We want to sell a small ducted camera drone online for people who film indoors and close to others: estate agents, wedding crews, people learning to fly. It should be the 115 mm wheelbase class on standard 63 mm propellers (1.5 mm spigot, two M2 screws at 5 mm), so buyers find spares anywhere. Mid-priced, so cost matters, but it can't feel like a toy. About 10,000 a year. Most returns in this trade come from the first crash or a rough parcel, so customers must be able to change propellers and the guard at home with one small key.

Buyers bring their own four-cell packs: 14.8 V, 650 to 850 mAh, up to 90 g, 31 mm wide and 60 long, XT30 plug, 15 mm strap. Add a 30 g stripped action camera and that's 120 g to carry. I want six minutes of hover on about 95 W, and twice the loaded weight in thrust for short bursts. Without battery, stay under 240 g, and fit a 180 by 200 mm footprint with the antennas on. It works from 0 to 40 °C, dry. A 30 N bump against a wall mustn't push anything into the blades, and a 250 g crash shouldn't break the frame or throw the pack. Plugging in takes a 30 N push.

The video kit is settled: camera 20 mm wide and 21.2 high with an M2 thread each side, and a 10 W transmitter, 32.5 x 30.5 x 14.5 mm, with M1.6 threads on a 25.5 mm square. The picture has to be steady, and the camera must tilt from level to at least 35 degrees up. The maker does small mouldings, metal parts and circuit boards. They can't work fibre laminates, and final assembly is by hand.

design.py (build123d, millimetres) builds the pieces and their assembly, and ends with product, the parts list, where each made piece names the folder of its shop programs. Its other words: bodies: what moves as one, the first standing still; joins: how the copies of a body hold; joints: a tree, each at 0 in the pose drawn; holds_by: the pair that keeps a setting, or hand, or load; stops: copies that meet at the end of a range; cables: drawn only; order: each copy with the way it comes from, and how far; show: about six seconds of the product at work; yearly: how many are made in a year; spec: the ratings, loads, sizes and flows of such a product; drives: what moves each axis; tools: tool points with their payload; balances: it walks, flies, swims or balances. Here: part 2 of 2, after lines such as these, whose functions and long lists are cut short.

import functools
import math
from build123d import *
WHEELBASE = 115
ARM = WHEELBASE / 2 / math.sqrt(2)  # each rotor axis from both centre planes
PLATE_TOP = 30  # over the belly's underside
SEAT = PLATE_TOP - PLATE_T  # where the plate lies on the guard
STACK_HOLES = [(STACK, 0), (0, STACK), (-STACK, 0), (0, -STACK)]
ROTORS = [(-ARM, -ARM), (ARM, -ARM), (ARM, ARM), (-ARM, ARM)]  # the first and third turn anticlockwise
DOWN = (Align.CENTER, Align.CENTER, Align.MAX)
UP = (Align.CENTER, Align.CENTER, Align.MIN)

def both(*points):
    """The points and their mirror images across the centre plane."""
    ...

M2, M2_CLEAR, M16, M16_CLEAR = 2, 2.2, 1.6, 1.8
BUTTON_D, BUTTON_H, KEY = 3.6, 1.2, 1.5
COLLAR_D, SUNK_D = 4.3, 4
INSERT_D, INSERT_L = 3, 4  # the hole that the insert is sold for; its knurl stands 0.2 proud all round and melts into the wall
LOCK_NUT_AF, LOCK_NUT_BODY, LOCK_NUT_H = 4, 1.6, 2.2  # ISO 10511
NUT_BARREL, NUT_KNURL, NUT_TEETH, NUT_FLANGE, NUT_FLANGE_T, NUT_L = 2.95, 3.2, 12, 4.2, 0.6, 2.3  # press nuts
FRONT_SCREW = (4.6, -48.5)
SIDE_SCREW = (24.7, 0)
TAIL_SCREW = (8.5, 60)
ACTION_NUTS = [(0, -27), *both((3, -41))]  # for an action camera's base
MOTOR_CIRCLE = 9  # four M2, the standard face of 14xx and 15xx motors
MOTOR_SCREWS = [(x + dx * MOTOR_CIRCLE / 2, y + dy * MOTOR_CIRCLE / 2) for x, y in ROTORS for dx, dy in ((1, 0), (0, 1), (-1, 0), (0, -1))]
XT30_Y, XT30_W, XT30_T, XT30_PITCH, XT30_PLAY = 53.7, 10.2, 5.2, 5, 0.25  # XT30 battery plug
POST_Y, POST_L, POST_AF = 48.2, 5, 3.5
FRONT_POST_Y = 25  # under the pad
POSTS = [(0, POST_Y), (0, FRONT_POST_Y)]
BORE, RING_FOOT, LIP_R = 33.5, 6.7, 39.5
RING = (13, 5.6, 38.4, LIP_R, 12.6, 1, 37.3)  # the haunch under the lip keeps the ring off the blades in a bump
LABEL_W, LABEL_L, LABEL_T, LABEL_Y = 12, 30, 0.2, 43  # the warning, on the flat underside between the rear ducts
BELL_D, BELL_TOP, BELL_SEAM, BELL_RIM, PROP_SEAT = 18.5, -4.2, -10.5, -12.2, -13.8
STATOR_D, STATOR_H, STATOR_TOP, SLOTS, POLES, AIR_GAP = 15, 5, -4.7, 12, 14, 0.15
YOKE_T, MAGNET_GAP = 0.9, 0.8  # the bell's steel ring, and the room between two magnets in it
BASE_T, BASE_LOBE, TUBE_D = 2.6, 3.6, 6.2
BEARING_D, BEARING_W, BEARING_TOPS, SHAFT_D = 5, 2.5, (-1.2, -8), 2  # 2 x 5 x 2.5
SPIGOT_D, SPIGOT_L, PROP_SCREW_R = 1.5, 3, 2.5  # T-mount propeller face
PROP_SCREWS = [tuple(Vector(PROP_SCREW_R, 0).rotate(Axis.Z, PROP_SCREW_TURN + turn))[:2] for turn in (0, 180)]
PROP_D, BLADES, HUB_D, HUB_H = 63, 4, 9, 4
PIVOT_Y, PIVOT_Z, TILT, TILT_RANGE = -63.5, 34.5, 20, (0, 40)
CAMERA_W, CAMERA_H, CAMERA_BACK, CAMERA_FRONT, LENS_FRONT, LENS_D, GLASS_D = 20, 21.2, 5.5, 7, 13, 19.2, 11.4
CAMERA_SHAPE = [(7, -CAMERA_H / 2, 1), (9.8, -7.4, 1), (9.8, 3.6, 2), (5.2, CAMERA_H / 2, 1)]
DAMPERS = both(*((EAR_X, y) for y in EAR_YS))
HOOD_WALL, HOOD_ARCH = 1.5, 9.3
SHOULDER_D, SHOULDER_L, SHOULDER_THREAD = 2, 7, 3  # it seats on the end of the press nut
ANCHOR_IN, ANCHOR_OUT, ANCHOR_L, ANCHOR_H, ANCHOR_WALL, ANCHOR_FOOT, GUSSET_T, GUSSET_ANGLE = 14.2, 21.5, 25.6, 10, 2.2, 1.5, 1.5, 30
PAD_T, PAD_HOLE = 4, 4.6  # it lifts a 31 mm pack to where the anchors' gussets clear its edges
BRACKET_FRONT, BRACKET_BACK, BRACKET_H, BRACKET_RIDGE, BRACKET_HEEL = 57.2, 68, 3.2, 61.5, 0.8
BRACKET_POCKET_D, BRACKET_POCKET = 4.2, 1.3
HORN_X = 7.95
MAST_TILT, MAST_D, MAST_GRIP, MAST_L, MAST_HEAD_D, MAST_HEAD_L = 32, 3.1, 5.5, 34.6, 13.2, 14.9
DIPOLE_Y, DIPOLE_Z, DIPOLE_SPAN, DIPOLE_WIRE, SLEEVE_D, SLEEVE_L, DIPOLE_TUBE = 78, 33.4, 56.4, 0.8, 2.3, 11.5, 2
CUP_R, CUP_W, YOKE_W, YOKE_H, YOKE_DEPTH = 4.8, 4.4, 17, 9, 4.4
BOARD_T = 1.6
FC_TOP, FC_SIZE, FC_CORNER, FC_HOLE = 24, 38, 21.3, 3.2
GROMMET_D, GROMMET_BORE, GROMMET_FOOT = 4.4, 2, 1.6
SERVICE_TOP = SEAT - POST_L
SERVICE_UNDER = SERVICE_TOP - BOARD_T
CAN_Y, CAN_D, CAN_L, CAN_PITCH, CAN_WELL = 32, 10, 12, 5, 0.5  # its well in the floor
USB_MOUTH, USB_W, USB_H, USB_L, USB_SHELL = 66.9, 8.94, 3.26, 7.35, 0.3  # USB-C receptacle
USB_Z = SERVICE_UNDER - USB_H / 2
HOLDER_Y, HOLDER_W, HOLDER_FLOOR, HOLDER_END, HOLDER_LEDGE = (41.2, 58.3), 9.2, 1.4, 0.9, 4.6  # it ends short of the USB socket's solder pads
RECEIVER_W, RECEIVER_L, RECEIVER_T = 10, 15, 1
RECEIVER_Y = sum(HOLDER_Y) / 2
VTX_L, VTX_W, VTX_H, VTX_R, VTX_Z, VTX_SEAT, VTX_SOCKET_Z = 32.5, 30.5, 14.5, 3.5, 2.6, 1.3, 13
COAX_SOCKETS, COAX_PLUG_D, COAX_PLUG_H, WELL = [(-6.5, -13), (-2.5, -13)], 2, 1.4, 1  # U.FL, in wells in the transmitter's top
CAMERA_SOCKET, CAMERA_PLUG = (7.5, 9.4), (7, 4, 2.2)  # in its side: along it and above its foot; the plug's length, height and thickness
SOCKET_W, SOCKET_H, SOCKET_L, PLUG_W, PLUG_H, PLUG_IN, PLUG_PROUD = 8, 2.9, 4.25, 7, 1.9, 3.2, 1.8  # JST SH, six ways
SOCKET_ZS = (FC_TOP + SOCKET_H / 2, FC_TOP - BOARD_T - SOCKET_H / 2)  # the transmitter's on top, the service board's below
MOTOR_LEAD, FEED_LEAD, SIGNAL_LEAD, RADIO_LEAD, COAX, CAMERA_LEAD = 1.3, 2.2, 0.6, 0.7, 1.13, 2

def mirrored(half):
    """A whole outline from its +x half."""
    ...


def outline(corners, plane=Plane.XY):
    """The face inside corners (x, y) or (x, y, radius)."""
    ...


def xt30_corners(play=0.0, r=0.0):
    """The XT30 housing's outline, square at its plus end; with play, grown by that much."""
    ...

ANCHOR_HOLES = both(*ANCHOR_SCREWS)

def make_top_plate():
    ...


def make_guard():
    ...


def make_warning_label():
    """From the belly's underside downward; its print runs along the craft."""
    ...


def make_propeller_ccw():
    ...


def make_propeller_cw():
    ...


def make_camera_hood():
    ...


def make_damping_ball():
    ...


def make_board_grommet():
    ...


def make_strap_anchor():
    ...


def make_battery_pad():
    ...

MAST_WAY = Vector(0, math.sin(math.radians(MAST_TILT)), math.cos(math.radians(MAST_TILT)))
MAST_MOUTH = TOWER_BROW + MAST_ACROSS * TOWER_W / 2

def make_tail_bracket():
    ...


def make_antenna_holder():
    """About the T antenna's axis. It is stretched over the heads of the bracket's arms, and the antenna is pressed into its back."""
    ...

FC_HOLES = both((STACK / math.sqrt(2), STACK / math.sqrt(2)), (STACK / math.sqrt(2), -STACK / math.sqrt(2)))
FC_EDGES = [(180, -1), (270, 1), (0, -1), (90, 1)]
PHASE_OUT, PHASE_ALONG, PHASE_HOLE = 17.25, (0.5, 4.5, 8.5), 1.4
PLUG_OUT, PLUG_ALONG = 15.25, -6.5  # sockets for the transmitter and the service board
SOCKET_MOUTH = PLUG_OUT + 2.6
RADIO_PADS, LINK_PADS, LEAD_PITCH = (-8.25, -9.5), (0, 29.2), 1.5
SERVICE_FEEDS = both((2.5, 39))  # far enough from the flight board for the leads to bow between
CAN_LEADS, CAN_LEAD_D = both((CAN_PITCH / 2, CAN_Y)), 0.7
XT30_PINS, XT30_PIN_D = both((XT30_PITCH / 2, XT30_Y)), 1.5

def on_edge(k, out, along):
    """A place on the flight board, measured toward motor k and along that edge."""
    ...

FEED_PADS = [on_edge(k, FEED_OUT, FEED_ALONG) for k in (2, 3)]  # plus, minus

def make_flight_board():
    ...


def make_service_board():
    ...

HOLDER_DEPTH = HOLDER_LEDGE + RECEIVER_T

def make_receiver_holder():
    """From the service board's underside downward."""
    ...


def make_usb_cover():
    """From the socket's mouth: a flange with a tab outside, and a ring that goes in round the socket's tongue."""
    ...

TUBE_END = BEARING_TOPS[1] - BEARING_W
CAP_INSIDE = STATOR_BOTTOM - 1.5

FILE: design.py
MOTOR_HOLES = [(MOTOR_CIRCLE / 2 * dx, MOTOR_CIRCLE / 2 * dy) for dx, dy in ((1, 0), (0, 1), (-1, 0), (0, -1))]


def make_motor_base():
    with BuildPart() as base:
        with BuildSketch():
            Circle(MOTOR_CIRCLE / 2)
            for angle in (0, 90):
                SlotCenterToCenter(MOTOR_CIRCLE, BASE_LOBE, rotation=angle)
        extrude(amount=-BASE_T)
        Cylinder(TUBE_D / 2, -TUBE_END, align=DOWN)
        Cylinder(TUBE_D / 2 + 0.6, -STATOR_TOP, align=DOWN)
        CounterBoreHole(BEARING_D / 2 - 0.5, BEARING_D / 2, BEARING_W - BEARING_TOPS[0])
        with Locations((0, 0, TUBE_END)):
            Cylinder(BEARING_D / 2, BEARING_W, align=UP, mode=Mode.SUBTRACT)
        with Locations(*MOTOR_HOLES):
            Hole(M2 / 2, BASE_T)
    return base.part


TOOTH_W, TOOTH_ROOT, SHOE_T = 1.3, 4, 0.6


def make_motor_core():
    with BuildPart() as core:
        with BuildSketch(Plane.XY.offset(STATOR_TOP)):
            Circle(STATOR_D / 2)
            Circle(STATOR_D / 2 - SHOE_T, mode=Mode.SUBTRACT)
            with PolarLocations(STATOR_D / 2, SLOTS, 180 / SLOTS):
                Rectangle(2, 0.9, mode=Mode.SUBTRACT)
            with PolarLocations(STATOR_D / 4 + 1.5, SLOTS):
                Rectangle(STATOR_D / 2 - 3.6, TOOTH_W)
            Circle(TOOTH_ROOT)
            Circle(TUBE_D / 2, mode=Mode.SUBTRACT)
        extrude(amount=-STATOR_H)
    return core.part


def make_motor_windings():
    with BuildPart() as coils:
        for k in range(SLOTS):
            with BuildSketch(Plane.YZ.rotated((0, 0, 360 / SLOTS * k)).offset(TOOTH_ROOT + 0.6)):
                with Locations((0, STATOR_TOP - STATOR_H / 2)):
                    RectangleRounded(2.3, STATOR_H + 2.1, 1)
                    Rectangle(TOOTH_W, STATOR_H, mode=Mode.SUBTRACT)
            extrude(amount=STATOR_D / 2 - SHOE_T - TOOTH_ROOT - 0.75)
        with Locations((0, 0, STATOR_TOP + 0.2)):  # the wires from coil to coil
            Cylinder(TOOTH_ROOT + 0.9, 0.5, align=UP)
            Cylinder(TOOTH_ROOT + 0.3, 0.5, align=UP, mode=Mode.SUBTRACT)
    return coils.part


def make_motor_bearing():
    with BuildPart() as bearing:
        Cylinder(BEARING_D / 2, BEARING_W, align=DOWN)
        Hole(SHAFT_D / 2 + 0.015)
        with BuildSketch(Plane.XY, Plane.XY.offset(0.15 - BEARING_W)):  # the shields lie below the rings
            Circle(BEARING_D / 2 - 0.4)
            Circle(SHAFT_D / 2 + 0.45, mode=Mode.SUBTRACT)
        extrude(amount=-0.15, mode=Mode.SUBTRACT)
    return bearing.part


def make_motor_bell():
    r, hub = BELL_D / 2, HUB_D / 2 - 0.3
    with BuildPart() as bell:
        with BuildSketch(Plane.XZ):
            add(outline([(r - YOKE_T, BELL_TOP), (r, BELL_TOP), (r, BELL_SEAM + 0.15), (r - 0.15, BELL_SEAM), (r, BELL_SEAM - 0.15), (r, BELL_RIM, 0.6), (hub, BELL_RIM - 0.6), (hub, PROP_SEAT),
                         (SHAFT_D / 2, PROP_SEAT), (SHAFT_D / 2, TUBE_END), (SHAFT_D / 2 + 0.4, TUBE_END), (SHAFT_D / 2 + 0.4, CAP_INSIDE), (r - YOKE_T, CAP_INSIDE)]))
        revolve(axis=Axis.Z)
        with BuildSketch(Plane.XY.offset(CAP_INSIDE)):  # air windows between six spokes
            with PolarLocations(6.3, 6, 15):
                RectangleRounded(3, 4.2, 1)
        extrude(amount=-3, mode=Mode.SUBTRACT)
        with Locations(*((x, y, PROP_SEAT) for x, y in PROP_SCREWS)):
            Cylinder(M2 / 2, CAP_INSIDE - PROP_SEAT, align=UP, mode=Mode.SUBTRACT)
    return bell.part


def make_motor_magnets():
    inner, outer = STATOR_D / 2 + AIR_GAP, BELL_D / 2 - YOKE_T
    with BuildPart() as magnets:
        with BuildSketch(Plane.XY.offset(STATOR_TOP)):
            Circle(outer)
            Circle(inner, mode=Mode.SUBTRACT)
            with PolarLocations(inner, POLES):
                Rectangle(2 * (outer - inner) - 0.5, MAGNET_GAP, mode=Mode.SUBTRACT)
        extrude(amount=-STATOR_H)
    return magnets.part


def make_motor_shaft():
    with BuildPart() as shaft:
        with Locations((0, 0, BEARING_TOPS[0] + 0.05)):  # washer and clip
            Cylinder(1.7, 0.5, align=UP)
        with Locations((0, 0, -0.3)):
            Cylinder(SHAFT_D / 2, -PROP_SEAT - 0.3, align=DOWN)
        with Locations((0, 0, PROP_SEAT)):
            Cylinder(SPIGOT_D / 2, SPIGOT_L, align=DOWN)
        chamfer(shaft.edges().group_by(Axis.Z)[0], 0.3)
    return shaft.part


# ---- Bought: video set, radio and connectors
def make_camera():
    """About its pivot, looking along -y."""
    with BuildPart() as camera:
        with BuildSketch(Plane.XZ.offset(-CAMERA_BACK)):
            add(outline(mirrored(CAMERA_SHAPE)))
        extrude(amount=CAMERA_BACK + CAMERA_FRONT)
        chamfer(camera.faces().sort_by(Axis.Y)[0].edges(), 0.5)
        with BuildSketch(Plane.XY):
            r = LENS_D / 2
            steps = [(0, CAMERA_FRONT - 1), (r - 0.8, CAMERA_FRONT - 1), (r - 0.8, CAMERA_FRONT + 1), (r, CAMERA_FRONT + 1.8), (r, LENS_FRONT - 0.9), (r - 0.5, LENS_FRONT - 0.4), (r - 1, LENS_FRONT - 0.4), (r - 1, LENS_FRONT - 0.8),
                     (r - 1.3, LENS_FRONT - 0.8), (r - 1.3, LENS_FRONT), (r - 2.2, LENS_FRONT), (r - 2.6, LENS_FRONT - 0.6), (r - 3.1, LENS_FRONT - 0.6), (r - 3.3, LENS_FRONT - 0.2), (GLASS_D / 2, LENS_FRONT - 0.5),
                     (GLASS_D / 2, LENS_FRONT - 2), (0, LENS_FRONT - 2)]
            Polygon(*((x, -y) for x, y in steps), align=None)
        revolve(axis=Axis.Y)
        with BuildSketch(Plane.XZ.offset(CAMERA_FRONT + 0.5)):  # lugs of the lens guard
            Circle(LENS_D / 2 + 0.7)
            Circle(LENS_D / 2 - 1, mode=Mode.SUBTRACT)
            Rectangle(10, 2 * LENS_D, mode=Mode.INTERSECT)
        extrude(amount=3)
        with Locations(Plane.YZ):
            Cylinder(2.5, CAMERA_W)
        with Locations(Plane.YZ.offset(CAMERA_W / 2), Plane.ZY.offset(CAMERA_W / 2)):
            Cylinder(M2 / 2, 3.5, align=DOWN, mode=Mode.SUBTRACT)
    return camera.part


def make_lens():
    with BuildPart() as lens:
        with BuildSketch(Plane.XY):
            with BuildLine():
                Polyline((0, 0.2 - LENS_FRONT), (1.9, 0.25 - LENS_FRONT), (2.05, 0.45 - LENS_FRONT), (2.2, 0.3 - LENS_FRONT))
                RadiusArc((2.2, 0.3 - LENS_FRONT), (GLASS_D / 2, 1.2 - LENS_FRONT), -16)
                Polyline((GLASS_D / 2, 1.2 - LENS_FRONT), (GLASS_D / 2, 2 - LENS_FRONT), (0, 2 - LENS_FRONT), (0, 0.2 - LENS_FRONT))
            make_face()
        revolve(axis=Axis.Y)
    return lens.part


VTX_HOLES = FC_HOLES


def make_transmitter():
    """Its USB socket and card slot face +x."""
    with BuildPart() as unit:
        with BuildSketch():
            RectangleRounded(VTX_W, VTX_L, VTX_R)
        extrude(amount=VTX_H)
        chamfer(unit.edges().group_by(Axis.Z)[-1], 0.5)
        with Locations((0, 0, VTX_H), (0, 0, 0)), GridLocations(2.6, 0, 7, 1):  # cooling grooves
            Box(1.2, 20, 1.2, mode=Mode.SUBTRACT)
        with BuildSketch(Plane.YZ.offset(VTX_W / 2)):
            with Locations((-2.5, 2.3)):
                SlotOverall(USB_W - 0.6, USB_H - 0.6)
            with Locations((2.5, 4.8)):
                Rectangle(11.4, 1)
        extrude(amount=-5, mode=Mode.SUBTRACT)
        with BuildSketch(Plane.XZ.offset(-VTX_L / 2)):  # socket for power and data
            with Locations((-PLUG_ALONG, VTX_SOCKET_Z - VTX_Z)):
                Rectangle(PLUG_W, PLUG_H)
        extrude(amount=PLUG_IN, mode=Mode.SUBTRACT)
        with BuildSketch(Plane.XZ.offset(VTX_L / 2)):  # socket for the camera
            with Locations(CAMERA_SOCKET):
                Rectangle(*CAMERA_PLUG[:2])
        extrude(amount=-WELL, mode=Mode.SUBTRACT)
        with Locations(*((x, y, VTX_H) for x, y in COAX_SOCKETS)):
            Hole(COAX_PLUG_D / 2, WELL)
        with Locations(*VTX_HOLES):
            Cylinder(M16 / 2, 4.5, align=UP, mode=Mode.SUBTRACT)
    return unit.part


def make_camera_plug():
    """From the mouth of its socket, which faces -y."""
    length, height, thick = CAMERA_PLUG
    with BuildPart() as plug:
        Box(length + 0.04, WELL, height, align=(Align.CENTER, Align.MIN, Align.CENTER))
        Box(length + 1, thick, height + 0.6, align=(Align.CENTER, Align.MAX, Align.CENTER))
    return plug.part


def make_coax_plug():
    """From the mouth of its well; the lead leaves toward +y."""
    with BuildPart() as plug:
        Cylinder(COAX_PLUG_D / 2 + 0.02, WELL, align=DOWN)
        with BuildSketch():
            Circle(COAX_PLUG_D / 2 + 0.2)
            Rectangle(COAX_PLUG_H, COAX_PLUG_D + 1, align=(Align.CENTER, Align.MIN))
        extrude(amount=COAX_PLUG_H)
    return plug.part


def make_mast():
    """From the mouth of its seat."""
    r, head, top = MAST_D / 2, MAST_HEAD_D / 2, MAST_L + MAST_HEAD_L
    with BuildPart() as mast:
        with BuildSketch(Plane.XZ):
            add(outline([(0, -MAST_GRIP), (r - 0.3, -MAST_GRIP), (r, 0.5 - MAST_GRIP), (r, MAST_L - 2.6), (2.5, MAST_L - 2.6), (2.7, MAST_L, 1.5), (head, MAST_L, 1), (head - 0.3, top, 1.2), (0, top)]))
        revolve(axis=Axis.Z)
        with Locations((0, -head, top)):
            Box(1.8, 2, 7, mode=Mode.SUBTRACT)
        with Locations((0, 2 - head, top - 0.7)):
            Sphere(1)
    return mast.part


def make_t_antenna():
    half = DIPOLE_SPAN / 2
    with BuildPart() as antenna:
        with BuildSketch():
            add(outline([(0, 0), (half, 0), (half, SLEEVE_D / 2, 0.9), (half - SLEEVE_L, SLEEVE_D / 2, 0.6), (half - SLEEVE_L, DIPOLE_WIRE / 2),
                         (HORN_X + CUP_W / 2, DIPOLE_WIRE / 2), (HORN_X + CUP_W / 2, DIPOLE_TUBE / 2), (0, DIPOLE_TUBE / 2)]))
        revolve(axis=Axis.X)
        mirror(about=Plane.YZ)
        Box(7, DIPOLE_TUBE, 3.2)
    return antenna.part


def make_receiver():
    with BuildPart() as receiver:
        Box(RECEIVER_W, RECEIVER_L, RECEIVER_T, align=DOWN)
        with Locations((0, 0, -RECEIVER_T)):
            with Locations((0, -1.5)):
                Box(5, 5, 0.9, align=DOWN)
            with Locations((-2, 4.5)):
                Box(4, 4, 0.9, align=DOWN)
            with Locations((2.6, 5.6)):
                Cylinder(1.1, 1.8, align=DOWN)
    return receiver.part


def make_xt30():
    """Upright on the board, open at the top."""
    high = PLATE_TOP - SERVICE_TOP
    with BuildPart() as plug:
        extrude(outline(xt30_corners()), high)
        extrude(outline(xt30_corners(-0.7), Plane.XY.offset(high)), -5.5, mode=Mode.SUBTRACT)
        with Locations(*both((XT30_PITCH / 2, 0))):
            Cylinder(1, high - 0.8, align=UP)
            Cylinder(XT30_PIN_D / 2, BOARD_T + 0.8, align=DOWN)
    return plug.part


def make_capacitor():
    """Hanging from the board's underside."""
    with BuildPart() as can:
        with BuildSketch(Plane.XZ):
            r = CAN_D / 2
            add(outline([(0, 0), (r, 0, 0.5), (r, -1.2), (r - 0.4, -1.8), (r, -2.4), (r, -CAN_L, 0.7), (0, -CAN_L)]))
        revolve(axis=Axis.Z)
        with Locations(*both((CAN_PITCH / 2, 0))):
            Cylinder(CAN_LEAD_D / 2, BOARD_T + 0.6, align=UP)
    return can.part


def make_usb_socket():
    """From its mouth, which faces +z."""
    with BuildPart() as socket:
        with BuildSketch():
            SlotOverall(USB_W, USB_H)
        extrude(amount=-USB_L)
        with BuildSketch():
            SlotOverall(USB_W - 2 * USB_SHELL, USB_H - 2 * USB_SHELL)
        extrude(amount=1.2 - USB_L, mode=Mode.SUBTRACT)
        with Locations((0, 0, -1.2)):
            Box(6.7, 0.7, USB_L - 2, align=DOWN)
    return socket.part


def make_lead_socket():
    """From its mouth, which faces +x."""
    with BuildPart() as socket:
        Box(SOCKET_L, SOCKET_W, SOCKET_H, align=(Align.MAX, Align.CENTER, Align.CENTER))
        Box(2 * PLUG_IN, PLUG_W, PLUG_H, mode=Mode.SUBTRACT)
    return socket.part


def make_lead_plug():
    with BuildPart() as plug:
        Box(PLUG_IN, PLUG_W + 0.04, PLUG_H, align=(Align.MAX, Align.CENTER, Align.CENTER))
        Box(PLUG_PROUD, SOCKET_W, SOCKET_H - 0.1, align=(Align.MIN, Align.CENTER, Align.CENTER))
    return plug.part


# ---- Bought: fasteners
def make_screw(d, length, head_d, head_h, kind):
    """A "button", "shoulder", "cap" or "sunk" screw with a hexagon socket; the head's underside is at z = 0, the top of a sunk head too."""
    r, rim = d / 2, head_d / 2
    heads = {"button": [(r, 0), (rim, 0), (rim, 0.35), (rim - 0.45, head_h, 0.9), (0, head_h)],
             "shoulder": [(r, -SHOULDER_L), (SHOULDER_D / 2, -SHOULDER_L), (SHOULDER_D / 2, 0), (rim, 0), (rim, 0.3), (rim - 0.3, 0.4), (rim - 0.8, head_h, 0.7), (0, head_h)],
             "cap": [(r, 0), (rim, 0), (rim, head_h, 0.2), (0, head_h)],
             "sunk": [(r, r - rim), (rim, 0), (0, 0)]}
    with BuildPart() as screw:
        with BuildSketch(Plane.XZ):
            add(outline([(0, -length), (r - 0.2, -length), (r, 0.2 - length), *heads[kind]]))
        revolve(axis=Axis.Z)
        with BuildSketch(Plane.XY.offset(head_h)):
            RegularPolygon(KEY / 2, 6, major_radius=False)
        extrude(amount=-0.9, mode=Mode.SUBTRACT)
    return screw.part


def make_press_nut(d):
    with BuildPart() as nut:
        Cylinder(NUT_BARREL / 2, NUT_L, align=UP)
        chamfer(nut.edges().group_by(Axis.Z)[-1], 0.2)
        with BuildSketch(), PolarLocations(0, NUT_TEETH):
            Polygon((NUT_BARREL / 2 - 0.1, -0.22), (NUT_KNURL / 2, 0), (NUT_BARREL / 2 - 0.1, 0.22), align=None)
        extrude(amount=NUT_L - 0.6)
        Cylinder(NUT_FLANGE / 2, NUT_FLANGE_T, align=DOWN)
        Hole(d / 2)
    return nut.part


def make_insert():
    with BuildPart() as insert:
        Cylinder(INSERT_D / 2, INSERT_L, align=DOWN)
        Hole(M2 / 2)
    return insert.part


def make_standoff():
    with BuildPart() as post:
        with BuildSketch():
            RegularPolygon(POST_AF / 2, 6, major_radius=False)
        extrude(amount=POST_L)
        Hole(M2 / 2)
    return post.part


def make_lock_nut():
    with BuildPart() as nut:
        with BuildSketch():
            RegularPolygon(LOCK_NUT_AF / 2, 6, major_radius=False)
        extrude(amount=LOCK_NUT_BODY)
        with Locations((0, 0, LOCK_NUT_BODY)):
            Cone(LOCK_NUT_AF / 2 - 0.1, LOCK_NUT_AF / 2 - 0.4, LOCK_NUT_H - LOCK_NUT_BODY, align=UP)
        Hole(M2 / 2)
    return nut.part


FC_UNDER = FC_TOP - BOARD_T
CHEEK = CAMERA_W / 2 + HOOD_WALL + 0.1
FLIP = Rot(X=180)
VTX_PLACE = Pos(Z=VTX_Z) * Rot(Z=-45)

if __name__ == "__main__":
    button = {length: make_screw(M2, length, BUTTON_D, BUTTON_H, "button") for length in (3.5, 4, 5, 6, 8)}
    sunk = {length: make_screw(M2, length, SUNK_D, 0, "sunk") for length in (5, 12)}
    shouldered, prop_screw, vtx_screw = make_screw(M16, SHOULDER_L + SHOULDER_THREAD, COLLAR_D, 1.1, "shoulder"), make_screw(M2, 6, 3.8, 2, "cap"), make_screw(M16, 5, 3, 1.2, "cap")
    motors = [Pos(x, y, SEAT) for x, y in ROTORS]
    hubs = [Pos(x, y, SEAT + PROP_SEAT) for x, y in ROTORS]
    camera_place = Pos(0, PIVOT_Y, PIVOT_Z) * Rot(X=-TILT)
    usb_place = Pos(0, USB_MOUTH, USB_Z) * Rot(X=-90)
    base, core, windings, bearing = make_motor_base(), make_motor_core(), make_motor_windings(), make_motor_bearing()
    bell, magnets, shaft = make_motor_bell(), make_motor_magnets(), make_motor_shaft()
    ccw, cw, anchor, ball, grommet = make_propeller_ccw(), make_propeller_cw(), make_strap_anchor(), make_damping_ball(), make_board_grommet()
    mouths = [Rot(Z=45) * Pos(*on_edge(k, out, along), z) * Rot(Z=FC_EDGES[k][0])
              for k, out, along, z in ((0, SOCKET_MOUTH, PLUG_ALONG, SOCKET_ZS[0]), (1, SOCKET_MOUTH, PLUG_ALONG, SOCKET_ZS[1]), (2, VTX_L / 2, -PLUG_ALONG, VTX_SOCKET_Z))]
    socket, plug, coax_plug, standoff = make_lead_socket(), make_lead_plug(), make_coax_plug(), make_standoff()
    insert, nut, press_nut, small_press_nut = make_insert(), make_lock_nut(), make_press_nut(M2), make_press_nut(M16)
    assembly = Compound(children=[
        Location() * make_guard(),  # Guard-1
        Pos(0, LABEL_Y, RING_FOOT) * make_warning_label(),  # Warning label-1
        Pos(Z=SEAT) * make_top_plate(),  # Top plate-1
        *[Pos(x, y, SEAT) * insert for x, y in both(FRONT_SCREW, SIDE_SCREW, TAIL_SCREW)],  # Insert
        *[Pos(x, y, PLATE_TOP) * button[6] for x, y in both(FRONT_SCREW, SIDE_SCREW)],  # Frame screw
        *[Pos(x, y, PLATE_TOP + BRACKET_H - BRACKET_POCKET) * button[8] for x, y in both(TAIL_SCREW)],  # Tail screw
        *[Pos(x, y, SEAT) * press_nut for x, y in ANCHOR_HOLES + ACTION_NUTS],  # Press nut
        *[Pos(x, y, SEAT) * small_press_nut for x, y in DAMPERS],  # Damper press nut
        *[Pos(Z=PLATE_TOP) * Rot(Z=turn) * anchor for turn in (0, 180)],  # Strap anchor
        *[Pos(x, y, PLATE_TOP + ANCHOR_FOOT) * button[5] for x, y in ANCHOR_HOLES],  # Anchor screw
        Pos(Z=PLATE_TOP) * make_battery_pad(),  # Battery pad-1
        *[place * base for place in motors],  # Motor base
        *[place * core for place in motors],  # Motor stator core
        *[place * windings for place in motors],  # Motor windings
        *[place * Pos(Z=z) * bearing for place in motors for z in BEARING_TOPS],  # Motor bearing
        *[place * bell for place in motors],  # Motor bell
        *[place * magnets for place in motors],  # Motor magnets
        *[place * shaft for place in motors],  # Motor shaft
        *[Pos(x, y, PLATE_TOP) * button[5] for x, y in MOTOR_SCREWS],  # Motor screw
        *[place * ccw for place in hubs[::2]],  # Propeller CCW
        *[place * cw for place in hubs[1::2]],  # Propeller CW
        *[place * Pos(x, y, -HUB_H) * FLIP * prop_screw for place in hubs for x, y in PROP_SCREWS],  # Propeller screw
        Pos(Z=FC_UNDER) * Rot(Z=45) * make_flight_board(),  # Flight board-1
        *[place * socket for place in mouths[:2]],  # Lead socket
        *[place * plug for place in mouths],  # Lead plug
        *[Pos(x, y, FC_TOP) * grommet for x, y in STACK_HOLES],  # Board grommet
        *[Pos(x, y, PLATE_TOP) * sunk[12] for x, y in STACK_HOLES],  # Board screw
        *[Pos(x, y, FC_UNDER - GROMMET_FOOT) * FLIP * nut for x, y in STACK_HOLES],  # Board nut
        Pos(Z=SERVICE_UNDER) * make_service_board(),  # Service board-1
        Pos(0, XT30_Y, SERVICE_TOP) * make_xt30(),  # Battery plug-1
        Pos(0, CAN_Y, SERVICE_UNDER) * make_capacitor(),  # Capacitor-1
        usb_place * make_usb_socket(),  # USB socket-1
        usb_place * make_usb_cover(),  # USB cover-1
        *[Pos(x, y, SERVICE_TOP) * standoff for x, y in POSTS],  # Standoff
        *[Pos(x, y, PLATE_TOP) * sunk[5] for x, y in POSTS],  # Standoff screw
        Pos(0, FRONT_POST_Y, SERVICE_UNDER) * FLIP * button[3.5],  # Service board screw-1
        Pos(Z=SERVICE_UNDER) * make_receiver_holder(),  # Receiver holder-1
        Pos(0, POST_Y, SERVICE_UNDER - HOLDER_FLOOR) * FLIP * button[5],  # Holder screw-1
        Pos(0, RECEIVER_Y, SERVICE_UNDER - HOLDER_LEDGE) * make_receiver(),  # Receiver-1
        VTX_PLACE * make_transmitter(),  # Video transmitter-1
        VTX_PLACE * Pos(CAMERA_SOCKET[0], -VTX_L / 2, CAMERA_SOCKET[1]) * make_camera_plug(),  # Camera plug-1
        *[VTX_PLACE * Pos(x, y, VTX_H) * coax_plug for x, y in COAX_SOCKETS],  # Coax plug
        *[Pos(x, y, VTX_SEAT) * FLIP * vtx_screw for x, y in STACK_HOLES],  # Transmitter screw
        Pos(Z=PLATE_TOP) * make_tail_bracket(),  # Tail bracket-1
        Pos(Z=PLATE_TOP) * Pos(MAST_MOUTH) * Rot(X=-MAST_TILT) * make_mast(),  # Mast antenna-1
        Pos(0, DIPOLE_Y, DIPOLE_Z) * make_antenna_holder(),  # Antenna holder-1
        Pos(0, DIPOLE_Y, DIPOLE_Z) * make_t_antenna(),  # T antenna-1
        Location() * make_camera_hood(),  # Camera hood-1
        *[Pos(x, y, PLATE_TOP) * ball for x, y in DAMPERS],  # Damping ball
        *[Pos(x, y, SEAT + NUT_L + SHOULDER_L) * shouldered for x, y in DAMPERS],  # Damper screw
        camera_place * make_camera(),  # Camera-1
        camera_place * make_lens(),  # Camera lens-1
        *[Pos(side * CHEEK, PIVOT_Y, PIVOT_Z) * Rot(Y=side * 90) * button[4] for side in (1, -1)],  # Camera screw
    ])


# ---- The product
def copies(name, first, last=None):
    """Name-1 to name-first, or name-first to name-last."""
    return [f"{name}-{k}" for k in (range(first, last + 1) if last else range(1, first + 1))]


def thread(male, d, start, end):
    return {"male": male, "d": d, "pitch": {M2: 0.4, M16: 0.35}[d], "from": list(start), "to": list(end)}


def screw(name, d, length, finish="stainless", start=0):
    return {"bought": f"{name} M{d:g}x{length}", "material": "steel", "finish": finish, "threads": [thread(True, d, (0, 0, start), (0, 0, -length))]}


def motor_part(material, finish, grams, threads=()):
    return {"bought": "brushless outrunner motor 1505, 4300 KV, 16.8 V, 15 A, shaft 1.5, N42SH magnets", "material": material, "finish": finish, "grams": grams, "threads": list(threads)}


def wire(d, colour, *corners, start_on="frame"):
    """A lead from corner to corner, each bent as gently as its neighbours leave room for."""
    points = [Vector(corner) for corner in corners]
    legs = [b - a for a, b in zip(points, points[1:])]
    ways = [leg.normalized() for leg in legs]
    turns = [0, *(math.tan(math.radians(a.get_angle(b)) / 2) for a, b in zip(ways, ways[1:])), 0]
    radii = [(leg.length - 0.2) / (a + b) for leg, a, b in zip(legs, turns, turns[1:])]
    through = [(points[0], ways[0])]
    for k in range(1, len(legs)):
        radius, before, after = min(radii[k - 1], radii[k], 10 * d), ways[k - 1], ways[k]
        crown = points[k] + (after - before).normalized() * radius * (math.hypot(1, turns[k]) - 1)
        through += [(points[k] - before * radius * turns[k], before), (crown, (before + after).normalized()), (points[k] + after * radius * turns[k], after)]
    through.append((points[-1], ways[-1]))
    return {"d": d, "finish": f"{colour} plastic", "through": [["frame" if k else start_on, [round(v, 3) for v in p], [round(v, 4) for v in way]] for k, (p, way) in enumerate(through)]}


def ribbon(d, colours, *stations):
    """Leads side by side; a station is their middle and the step from one lead to the next."""
    return [wire(d, colour, *(Vector(middle) + Vector(step) * (k - (len(colours) - 1) / 2) for middle, step in stations)) for k, colour in enumerate(colours)]


def by_edge(k, out, along, z=0):
    """A place in the craft, measured from the flight board's middle toward motor k and along that edge."""
    return Vector(*on_edge(k, out, along), z).rotate(Axis.Z, 45)


def motor_leads(k):
    arm, low, high, side_by_side = WHEELBASE / 2, FC_TOP + MOTOR_LEAD / 2, SEAT - MOTOR_LEAD / 2 - 0.05, MOTOR_LEAD + 0.05
    stations = [(arm - 5.5, 0, SEAT + STATOR_TOP + 1.7, side_by_side), (arm - 8, 0, SEAT + STATOR_TOP + 1.8, side_by_side), (arm - 13, 0, high, side_by_side), (30, 0, high, side_by_side),
                (22.5, 1.2, low + 0.8, 1.7), (PHASE_OUT, PHASE_ALONG[1], low, PHASE_ALONG[1] - PHASE_ALONG[0])]
    return ribbon(MOTOR_LEAD, ["black"] * 3, *((by_edge(k, out, along, z), by_edge(k, 0, step)) for out, along, z, step in stations))


def plug_loop(k, z):
    """Out of the plug at that edge of the flight board, and round to another height."""
    step = by_edge(k, 0, 1)
    return [(by_edge(k, out, PLUG_ALONG, height), step) for out, height in ((SOCKET_MOUTH + PLUG_PROUD, SOCKET_ZS[k]), (22, SOCKET_ZS[k]), (22, z))]


def radio_lead(k, colour):
    """Twisted under the flight board; the four pass the capacitor one above the other."""
    place, seat = k - 1.5, (0, 1, 3, 2)[k]
    pad = Vector(RADIO_PADS[0] + place * LEAD_PITCH, RADIO_PADS[1], FC_UNDER - RADIO_LEAD / 2).rotate(Axis.Z, 45)
    twist = [Vector(-5, y, 19.3) + Vector(RADIO_LEAD, 0, 0).rotate(Axis.Y, 90 * seat + 75 * step + 160) for step, y in enumerate(range(-4, 21, 4))]
    return wire(RADIO_LEAD, colour, pad, *twist, (-6.2, 27, 14.5 - 0.75 * place), (-5.65, 34, 13.5 - 0.75 * place), (0.5 * place - 3.4, 39.3, 13.6 - 0.55 * place),
                (2 * place, RECEIVER_Y - 6.5, SERVICE_UNDER - HOLDER_DEPTH - RADIO_LEAD / 2))


def feed_lead(colour, pad, end):
    """From the flight board to the service board in a wave, sideways and up, so that it leaves the board free on its grommets."""
    side = math.copysign(1, end[0])
    return wire(FEED_LEAD, colour, Vector(*pad, FC_TOP + FEED_LEAD / 2).rotate(Axis.Z, 45), (side * 8.2, 22.8, 25.05), (side * 5.9, 28.5, 23.4), (side * 2.6, 34, 26.6), (*end, SERVICE_TOP + FEED_LEAD / 2))


def mast_lead(side, socket, *last):
    """Through the plate's slot, round the battery plug, along the wall over the service board, and down across the transmitter's top."""
    foot = Vector(side * 0.6, 0, PLATE_TOP) + MAST_MOUTH - MAST_WAY * MAST_GRIP
    way = [(1, 59.2, 25.4), (6.8, 57.4, 24.6), (5.9, 50.5, 25.6), (4.4, 42, 26.8), (5.3, 33, 26.8), (8.6, 24.4, 26.8), (11.3, 19.9, 24), (9.4, 16.5, 18.2)]
    plug = [(VTX_PLACE * Pos(socket[0], socket[1] + COAX_PLUG_D + reach, VTX_H + COAX_PLUG_H / 2)).position for reach in (5, 1)]
    return wire(COAX, "black", foot, *((side * x, y, z) for x, y, z in way), *last, *plug)


def cables():
    # the ways inside the belly
    link_z, video_z = SEAT - 0.7, VTX_Z + VTX_H + 0.8
    camera_port = Vector(0, CAMERA_BACK, -8.8).rotate(Axis.X, -TILT) + Vector(0, PIVOT_Y, PIVOT_Z)
    camera_plug = [(VTX_PLACE * Pos(CAMERA_SOCKET[0] + CAMERA_PLUG[0] / 2 + reach, -(VTX_L + CAMERA_PLUG[2]) / 2, CAMERA_SOCKET[1])).position for reach in (8, 0.5)]
    return [
        *(lead for k in range(4) for lead in motor_leads(k)),
        *(feed_lead(*lead) for lead in zip(("red", "black"), FEED_PADS, SERVICE_FEEDS)),
        *ribbon(SIGNAL_LEAD, ["yellow", "#6b4226", "grey", "white", "black", "red"], *plug_loop(0, video_z),
                *((by_edge(0, out, along, video_z), by_edge(0, 0, 1)) for out, along in ((17, PLUG_ALONG), (9, -1), (-3, -13), (-13, PLUG_ALONG))),  # its spare length lies in a wave
                *((by_edge(2, out, -PLUG_ALONG, z), by_edge(0, 0, 1)) for out, z in ((21, video_z), (21, VTX_SOCKET_Z), (VTX_L / 2 + PLUG_PROUD, VTX_SOCKET_Z)))),
        *ribbon(SIGNAL_LEAD, ["red", "black", "white", "green", "blue", "yellow"], *plug_loop(1, link_z), (by_edge(1, 12.8, PLUG_ALONG, link_z), (0.65, 0.5, 0)), ((4.6, 19.5, link_z), (0.65, 0, 0)),
                ((3.3, 26.8, 25), (0.1, 0, -0.7)), ((*LINK_PADS, SERVICE_TOP + SIGNAL_LEAD / 2), (LEAD_PITCH, 0, 0))),
        *(radio_lead(k, colour) for k, colour in enumerate(("black", "red", "white", "yellow"))),
        wire(COAX, "black", (2.6, RECEIVER_Y + 6.6, 13.9), (3.6, 61.3, 15.3), (5.3, 65.9, 15.7), (7.1, 65.3, 25.8), (-0.8, 65.3, 25.8), (0, DIPOLE_Y + 0.3, 22.4), (0, DIPOLE_Y + 0.3, 27.5), (0, DIPOLE_Y, DIPOLE_Z - 1.6)),
        mast_lead(1, COAX_SOCKETS[1], (2, 7, 17.8)),
        mast_lead(-1, COAX_SOCKETS[0], (-6.5, 6, 17.8)),
        wire(CAMERA_LEAD, "black", camera_port, camera_port + Vector(0, 5, 0).rotate(Axis.X, -TILT), (0, -49, 10.5),  # its spare length lies in a loop
             (-1.5, -28, 10), (-1.5, -28, 25), (1.5, -44, 25), (1.5, -44, 10), *camera_plug, start_on="camera"),
    ]


ROTOR_NAMES = ["front right rotor", "front left rotor", "rear left rotor", "rear right rotor"]  # as the pilot sees them
PROPELLERS = ["Propeller CCW-1", "Propeller CW-1", "Propeller CCW-2", "Propeller CW-2"]
MOTOR_PARTS = [[f"Motor {part}-{k}" for part in ("base", "stator core", "windings", "bell", "magnets", "shaft")] + copies("Motor bearing", 2 * k - 1, 2 * k) for k in range(1, 5)]
CAMERA = "digital FPV camera, 155 degrees, with gyro and lead"
ABOVE, BELOW, AFT = [0, 0, 1], [0, 0, -1], [0, 1, 0]
BLACK, SILICONE = "#232427 plastic", "black rubber"


def put(names, way=None, travel=20):
    return {"put": [names] if isinstance(names, str) else names, **({"from": list(way), "travel": travel} if way else {})}


product = {
    "name": "FPV cinewhoop quadcopter drone, 115 mm",
    "yearly": 10000,
    "pieces": {
        "Guard": {"folder": "guard", "material": "PC", "finish": BLACK},
        "Top plate": {"folder": "top_plate", "material": "aluminium 7075-T6", "finish": "#35383e anodised"},
        "Strap anchor": {"folder": "strap_anchor", "material": "aluminium 7075-T6", "finish": "black anodised"},
        "Battery pad": {"folder": "battery_pad", "material": "rubber EPDM", "finish": "#55585f plastic"},  # self-adhesive sheet
        "Camera hood": {"folder": "camera_hood", "material": "PC", "finish": BLACK},
        "Damping ball": {"folder": "damping_ball", "material": "silicone", "finish": SILICONE},
        "Board grommet": {"folder": "board_grommet", "material": "silicone", "finish": SILICONE},
        "Tail bracket": {"folder": "tail_bracket", "material": "PA6", "finish": BLACK},
        "Antenna holder": {"folder": "antenna_holder", "material": "silicone", "finish": SILICONE},
        "Receiver holder": {"folder": "receiver_holder", "material": "PA6", "finish": "grey plastic"},
        "USB cover": {"folder": "usb_cover", "material": "silicone", "finish": SILICONE},
        "Flight board": {"folder": "flight_board", "material": "FR4", "finish": "black plastic"},
        "Service board": {"folder": "service_board", "material": "FR4", "finish": "black plastic"},
        **{f"Propeller {hand}": {"bought": f"ducted propeller 63 mm, four blades, T-mount 1.5, balanced, {hand}", "material": "PC", "finish": "#a4a6a9 plastic"} for hand in ("CCW", "CW")},

        "Motor base": motor_part("aluminium 7075", "black anodised", 1.2, [thread(False, M2, (x, y, 0), (x, y, -BASE_T)) for x, y in MOTOR_HOLES]),
        "Motor stator core": motor_part("electrical steel", "#2f7d5b paint", 3.4),
        "Motor windings": motor_part("copper", "copper", 2),
        "Motor bearing": motor_part("bearing steel", "steel", 0.25),
        "Motor bell": motor_part("aluminium and steel", "black anodised", 4, [thread(False, M2, (x, y, PROP_SEAT), (x, y, CAP_INSIDE)) for x, y in PROP_SCREWS]),
        "Motor magnets": motor_part("neodymium", "nickel", 1.1),
        "Motor shaft": motor_part("steel", "steel", 0.4),
        "Camera": {"bought": CAMERA, "material": "aluminium and plastic", "finish": "#1b1c1e plastic", "grams": 8, "threads": [thread(False, M2, (x, 0, 0), (x * 0.65, 0, 0)) for x, in both((CAMERA_W / 2,))]},
        "Camera lens": {"bought": CAMERA, "material": "glass", "finish": "#15121f paint", "grams": 0.4},
        "Video transmitter": {"bought": "digital video transmitter, 7.4 to 26.4 V, 10 W", "material": "aluminium", "finish": "grey anodised", "grams": 28, "threads": [thread(False, M16, (x, y, 0), (x, y, 4.5)) for x, y in VTX_HOLES]},
        "Mast antenna": {"bought": "5.8 GHz mast antenna with two coaxial leads", "material": "plastic", "finish": BLACK, "grams": 3},
        "T antenna": {"bought": "2.4 GHz T antenna with coaxial lead", "material": "plastic", "finish": "black plastic", "grams": 0.9},
        "Receiver": {"bought": "2.4 GHz nano radio receiver module, 5 V", "material": "FR4", "finish": "black plastic", "grams": 0.7},
        "Battery plug": {"bought": "XT30UPB-M battery connector, upright, 15 A, 30 A peak", "material": "nylon and brass", "finish": "black plastic", "grams": 0.9},
        "Capacitor": {"bought": "polymer capacitor 470 uF 35 V, 10 x 12", "material": "aluminium", "finish": "aluminium", "grams": 1.5},
        "USB socket": {"bought": "USB-C socket", "material": "stainless steel", "finish": "nickel", "grams": 0.6},
        "Lead socket": {"bought": "JST SH socket, 6 ways, side entry", "material": "nylon", "finish": "white plastic", "grams": 0.1},
        "Lead plug": {"bought": "JST SH plug, 6 ways", "material": "nylon", "finish": "white plastic", "grams": 0.05},
        "Camera plug": {"bought": "micro-coaxial plug of the camera's lead", "material": "nylon", "finish": "black plastic", "grams": 0.1},
        "Coax plug": {"bought": "U.FL coaxial plug", "material": "brass", "finish": "gold", "grams": 0.04},
        "Warning label": {"bought": "printed polyester label 12 x 30, self-adhesive, 'Unplug battery before reaching in'", "material": "plastic", "finish": "#e8b820 plastic", "grams": 0.1},
        "Insert": {"bought": "INSERT M2x4"},
        "Press nut": {"bought": "knurled flanged press nut M2, hardened, yellow zinc", "material": "steel", "finish": "brass", "threads": [thread(False, M2, (0, 0, -NUT_FLANGE_T), (0, 0, NUT_L))]},
        "Damper press nut": {"bought": "knurled flanged press nut M1.6, hardened, yellow zinc", "material": "steel", "finish": "brass", "threads": [thread(False, M16, (0, 0, -NUT_FLANGE_T), (0, 0, NUT_L))]},
        "Standoff": {"bought": "hexagon standoff M2x5", "material": "brass", "finish": "nickel", "threads": [thread(False, M2, (0, 0, 0), (0, 0, POST_L))]},
        "Board nut": {"bought": "ISO10511 M2", "finish": "blackened steel"},
        "Frame screw": screw("button head screw with nylon patch", M2, 6),
        "Tail screw": screw("button head screw with nylon patch", M2, 8),
        "Anchor screw": screw("button head screw with nylon patch", M2, 5),
        "Motor screw": screw("button head screw with thread lock", M2, 5),
        "Holder screw": screw("button head screw with nylon patch", M2, 5),
        "Service board screw": screw("button head screw with nylon patch", M2, 3.5),
        "Board screw": screw("countersunk socket screw with thread lock", M2, 12, "blackened steel", start=-1),
        "Camera screw": screw("button head screw with nylon patch", M2, 4),
        "Damper screw": screw(f"round head shoulder screw {SHOULDER_D} x {SHOULDER_L} with nylon patch,", M16, SHOULDER_L + SHOULDER_THREAD, "blackened steel", start=-SHOULDER_L),
        "Standoff screw": screw("countersunk socket screw with nylon patch", M2, 5, start=-1),
        "Propeller screw": screw("socket cap screw with nylon patch", M2, 6),
        "Transmitter screw": screw("low head socket cap screw with nylon patch", M16, 5, "blackened steel"),
    },
    "bodies": {
        "frame": ["Guard-1"],
        **{name: [f"Motor bell-{k}", f"Motor magnets-{k}", f"Motor shaft-{k}", PROPELLERS[k - 1], *copies("Propeller screw", 2 * k - 1, 2 * k)] for k, name in enumerate(ROTOR_NAMES, 1)},
        "camera": ["Camera-1", "Camera lens-1", *copies("Camera screw", 2)],
    },
    "joins": [
        *([name, "Guard-1", "press"] for name in copies("Insert", 6)),  # knurled, and melted in with a hot tip
        *([name, "Top plate-1", "press"] for name in copies("Press nut", 7) + copies("Damper press nut", 4)),
        *([name, "Service board-1", "solder"] for name in ("Battery plug-1", "Capacitor-1", "USB socket-1")),
        *([name, "Flight board-1", "solder"] for name in copies("Lead socket", 2)),
        *([plug, socket, "press"] for plug, socket in zip(copies("Lead plug", 3), [*copies("Lead socket", 2), "Video transmitter-1"])),  # held by their own friction locks, and pulled out by hand
        *([plug, "Video transmitter-1", "press"] for plug in ("Camera plug-1", *copies("Coax plug", 2))),
        *([ball, pin, "press"] for ball, pin in zip(copies("Damping ball", 4), copies("Damper screw", 4))),  # the foot is stretched over the shoulder
        ["Tail bracket-1", "Top plate-1", "press"],  # its pegs
        ["Battery pad-1", "Top plate-1", "glue"],
        ["Warning label-1", "Guard-1", "glue"],
        ["Receiver-1", "Receiver holder-1", "snap"],
        ["USB cover-1", "USB socket-1", "press"],
        ["Mast antenna-1", "Tail bracket-1", "press"],  # the slit seat springs open by 0.1 and grips the stem
        ["Antenna holder-1", "Tail bracket-1", "snap"],
        ["T antenna-1", "Antenna holder-1", "snap"],
    ],
    "joints": [
        *({"name": name, "type": "hinge", "on": "frame", "moves": name, "at": [x, y, SEAT + PROP_SEAT], "axis": ABOVE} for name, (x, y) in zip(ROTOR_NAMES, ROTORS)),
        {"name": "camera tilt", "type": "hinge", "on": "frame", "moves": "camera", "at": [0, PIVOT_Y, PIVOT_Z], "axis": [-1, 0, 0], "range": [end - TILT for end in TILT_RANGE], "holds_by": ["Camera screw-1", "Camera hood-1"]},  # both screws clamp alike
    ],
    "stops": [{"joint": "camera tilt", "at": end - TILT, "between": ["Camera-1", "Camera hood-1"]} for end in TILT_RANGE],
    # 2.2 mN m an ampere: 7 A lasting, 15 A peak. The controller holds each rotor to 45,000 rpm, where its propeller takes 31 mN m (14 A) and gives 4 N; it hovers at 20,000 rpm
    "drives": [{"joint": name, "by": [f"Motor stator core-{k}", f"Motor magnets-{k}"], "rated": 0.015, "peak": 0.033, "speed": 45000 * 6} for k, name in enumerate(ROTOR_NAMES, 1)],
    "tools": [{"on": "Battery pad-1", "at": [0, 0, PLATE_TOP + PAD_T], "payload_kg": 0.12}],
    "balances": True,
    # Rails
    #   Battery: four cells on the XT30 plug, 14.8 V (16.8 V full), 6.5 A in the hover; 470 uF and a suppressor on the service board, two fine-stranded 18 AWG silicone leads to a pair of shunts on the flight board
    #     The processor reads the shunts and holds the sum of the four motors to the plug's rating, 15 A lasting and 30 A in bursts (a thrust of 2.5 times the loaded weight); the boards are laid out for 29 A lasting
    #     The pack, up to 31 wide, and its strap are the user's. A fuse must still follow the plug, rated above the bursts
    #   10 V, 0.1 A: regulator on the flight board; feeds the four gate drivers
    #   5 V, 1 A: step-down converter on the flight board, or the USB socket on the bench, each through a diode; feeds the receiver and the 3.3 V regulator
    #   3.3 V, 0.5 A: regulator on the flight board; feeds the processor, the gyro and the boot button
    #   3.3 V, 0.5 A, a second regulator straight from the step-down converter: feeds the four motor controllers, which thus stay off with their gate drivers on USB alone
    # Loads and inputs
    #   Each motor, 7 A lasting, 15 A peak: its own three-phase bridge on the board's edge that faces it, by three 26 AWG silicone leads under the arm; no encoder, the windings' own voltage tells the rotor's angle
    #   Gyro, battery voltage and current: on the flight board, read by its processor
    #   Video transmitter: battery rail, 0.7 A, and a serial port, by a six-wire lead with plugs; camera by its own coaxial bundle; mast antenna by two coaxial leads; all plugged
    #     It stays at low power until the processor tells it that the motors are armed; then their wash blows through the gills
    #   Receiver: 5 V, 0.1 A, and a serial port, by four wires; T antenna by a coaxial lead
    #   USB socket and boot button: the six-wire service lead, plugged at the flight board; the button is pushed from the tail, between the flaps
    #   Stop: the pilot's disarm switch, loss of the radio link or a blocked motor shuts all four bridges; pulling the battery plug cuts everything
    "cables": cables(),
    "order": [
        put("Guard-1"),
        put("Warning label-1", BELOW),
        put(copies("Insert", 6), ABOVE),
        {"group": "transmitter", "steps": [put("Video transmitter-1"), put("Lead plug-3", by_edge(2, 1, 0))]},
        put("@transmitter", ABOVE, 30),
        put(copies("Transmitter screw", 4), BELOW),
        {"group": "top", "steps": [
            put("Top plate-1"),
            put(copies("Press nut", 7) + copies("Damper press nut", 4), BELOW),
            *(put(parts, BELOW) for parts in MOTOR_PARTS),
            put(copies("Motor screw", 16), ABOVE),
            put(copies("Standoff", 2), BELOW),
            put(copies("Standoff screw", 2), ABOVE),
            {"group": "flight board", "steps": [put("Flight board-1"), put("Lead socket-1", ABOVE), put("Lead socket-2", BELOW), put(copies("Board grommet", 4), ABOVE), put("Lead plug-2", by_edge(1, 1, 0), 8)]},
            {"group": "service board", "steps": [put("Service board-1"), put("USB socket-1", BELOW), put("Battery plug-1", ABOVE), put("Capacitor-1", BELOW), put("Receiver holder-1", BELOW)]},
            put(["@flight board", "@service board"], BELOW),  # side by side, with the leads between them soldered; the motors' and the receiver's are then soldered from below
            put(["Holder screw-1", "Service board screw-1"], BELOW),
            put(copies("Board screw", 4), ABOVE),
            put(copies("Board nut", 4), BELOW),
            put("Receiver-1", BELOW),
            put(copies("Strap anchor", 2), ABOVE),
            put(copies("Anchor screw", 4), ABOVE),
            {"group": "camera", "steps": [
                put("Camera hood-1"),
                put(["Camera-1", "Camera lens-1"], BELOW, 30),
                put("Camera screw-1", [1, 0, 0]),
                put("Camera screw-2", [-1, 0, 0]),
                put(copies("Damping ball", 4), BELOW),
            ]},
            put("@camera", ABOVE, 30),
            put(copies("Damper screw", 4), ABOVE),
            put("Tail bracket-1", ABOVE),
            put("Mast antenna-1", MAST_WAY),  # its leads are laid in through the slit and the plate's slot
            put("Antenna holder-1", AFT),
            put("T antenna-1", AFT),
        ]},
        # One arm holds the top like a lid, its tail on the guard: 30 degrees open for these three plugs and 10 for the next, which their leads allow
        put("Camera plug-1", by_edge(0, 1, 0), 3),
        put(copies("Coax plug", 2), ABOVE),
        {"group": "plugged top", "steps": [put("@top"), put("Lead plug-1", by_edge(0, 1, 0), 8)]},
        put("@plugged top", ABOVE, 40),
        put(copies("Frame screw", 4) + copies("Tail screw", 2), ABOVE),
        put("USB cover-1", AFT),
        put("Battery pad-1", ABOVE),
        put(PROPELLERS, BELOW),
        put(copies("Propeller screw", 8), BELOW),
    ],
    "show": [
        {"move": {"camera tilt": -TILT}, "seconds": 0.8},
        {"move": {"camera tilt": TILT_RANGE[1] - TILT}, "seconds": 1},
        {"move": {"camera tilt": 0}, "seconds": 0.6},
        {"move": {name: 2160 * (-1) ** k for k, name in enumerate(ROTOR_NAMES)}, "seconds": 4, "steady": True},
    ],
    "spec": {"grams": 193, "size": [160, None, None], "volts": 14.8, "watts": 95, "run_hours": 0.1, "celsius": [0, 40], "loads": [
        {"on": "Strap anchor-1", "newtons": 110, "way": ABOVE, "at": [ANCHOR_OUT - ANCHOR_WALL / 2, 0, PLATE_TOP + ANCHOR_H]},  # the strapped pack in a crash
        {"on": "Battery plug-1", "newtons": 30, "way": BELOW},  # plugging in
        {"on": "Guard-1", "newtons": 30, "way": [-1, 0, 0], "at": [ARM + LIP_R, -ARM, RING[4]]},  # a bump against a wall
        {"on": "Motor base-1", "newtons": 40, "way": ABOVE},  # a motor and its propeller in a crash, 250 g
    ]},
}
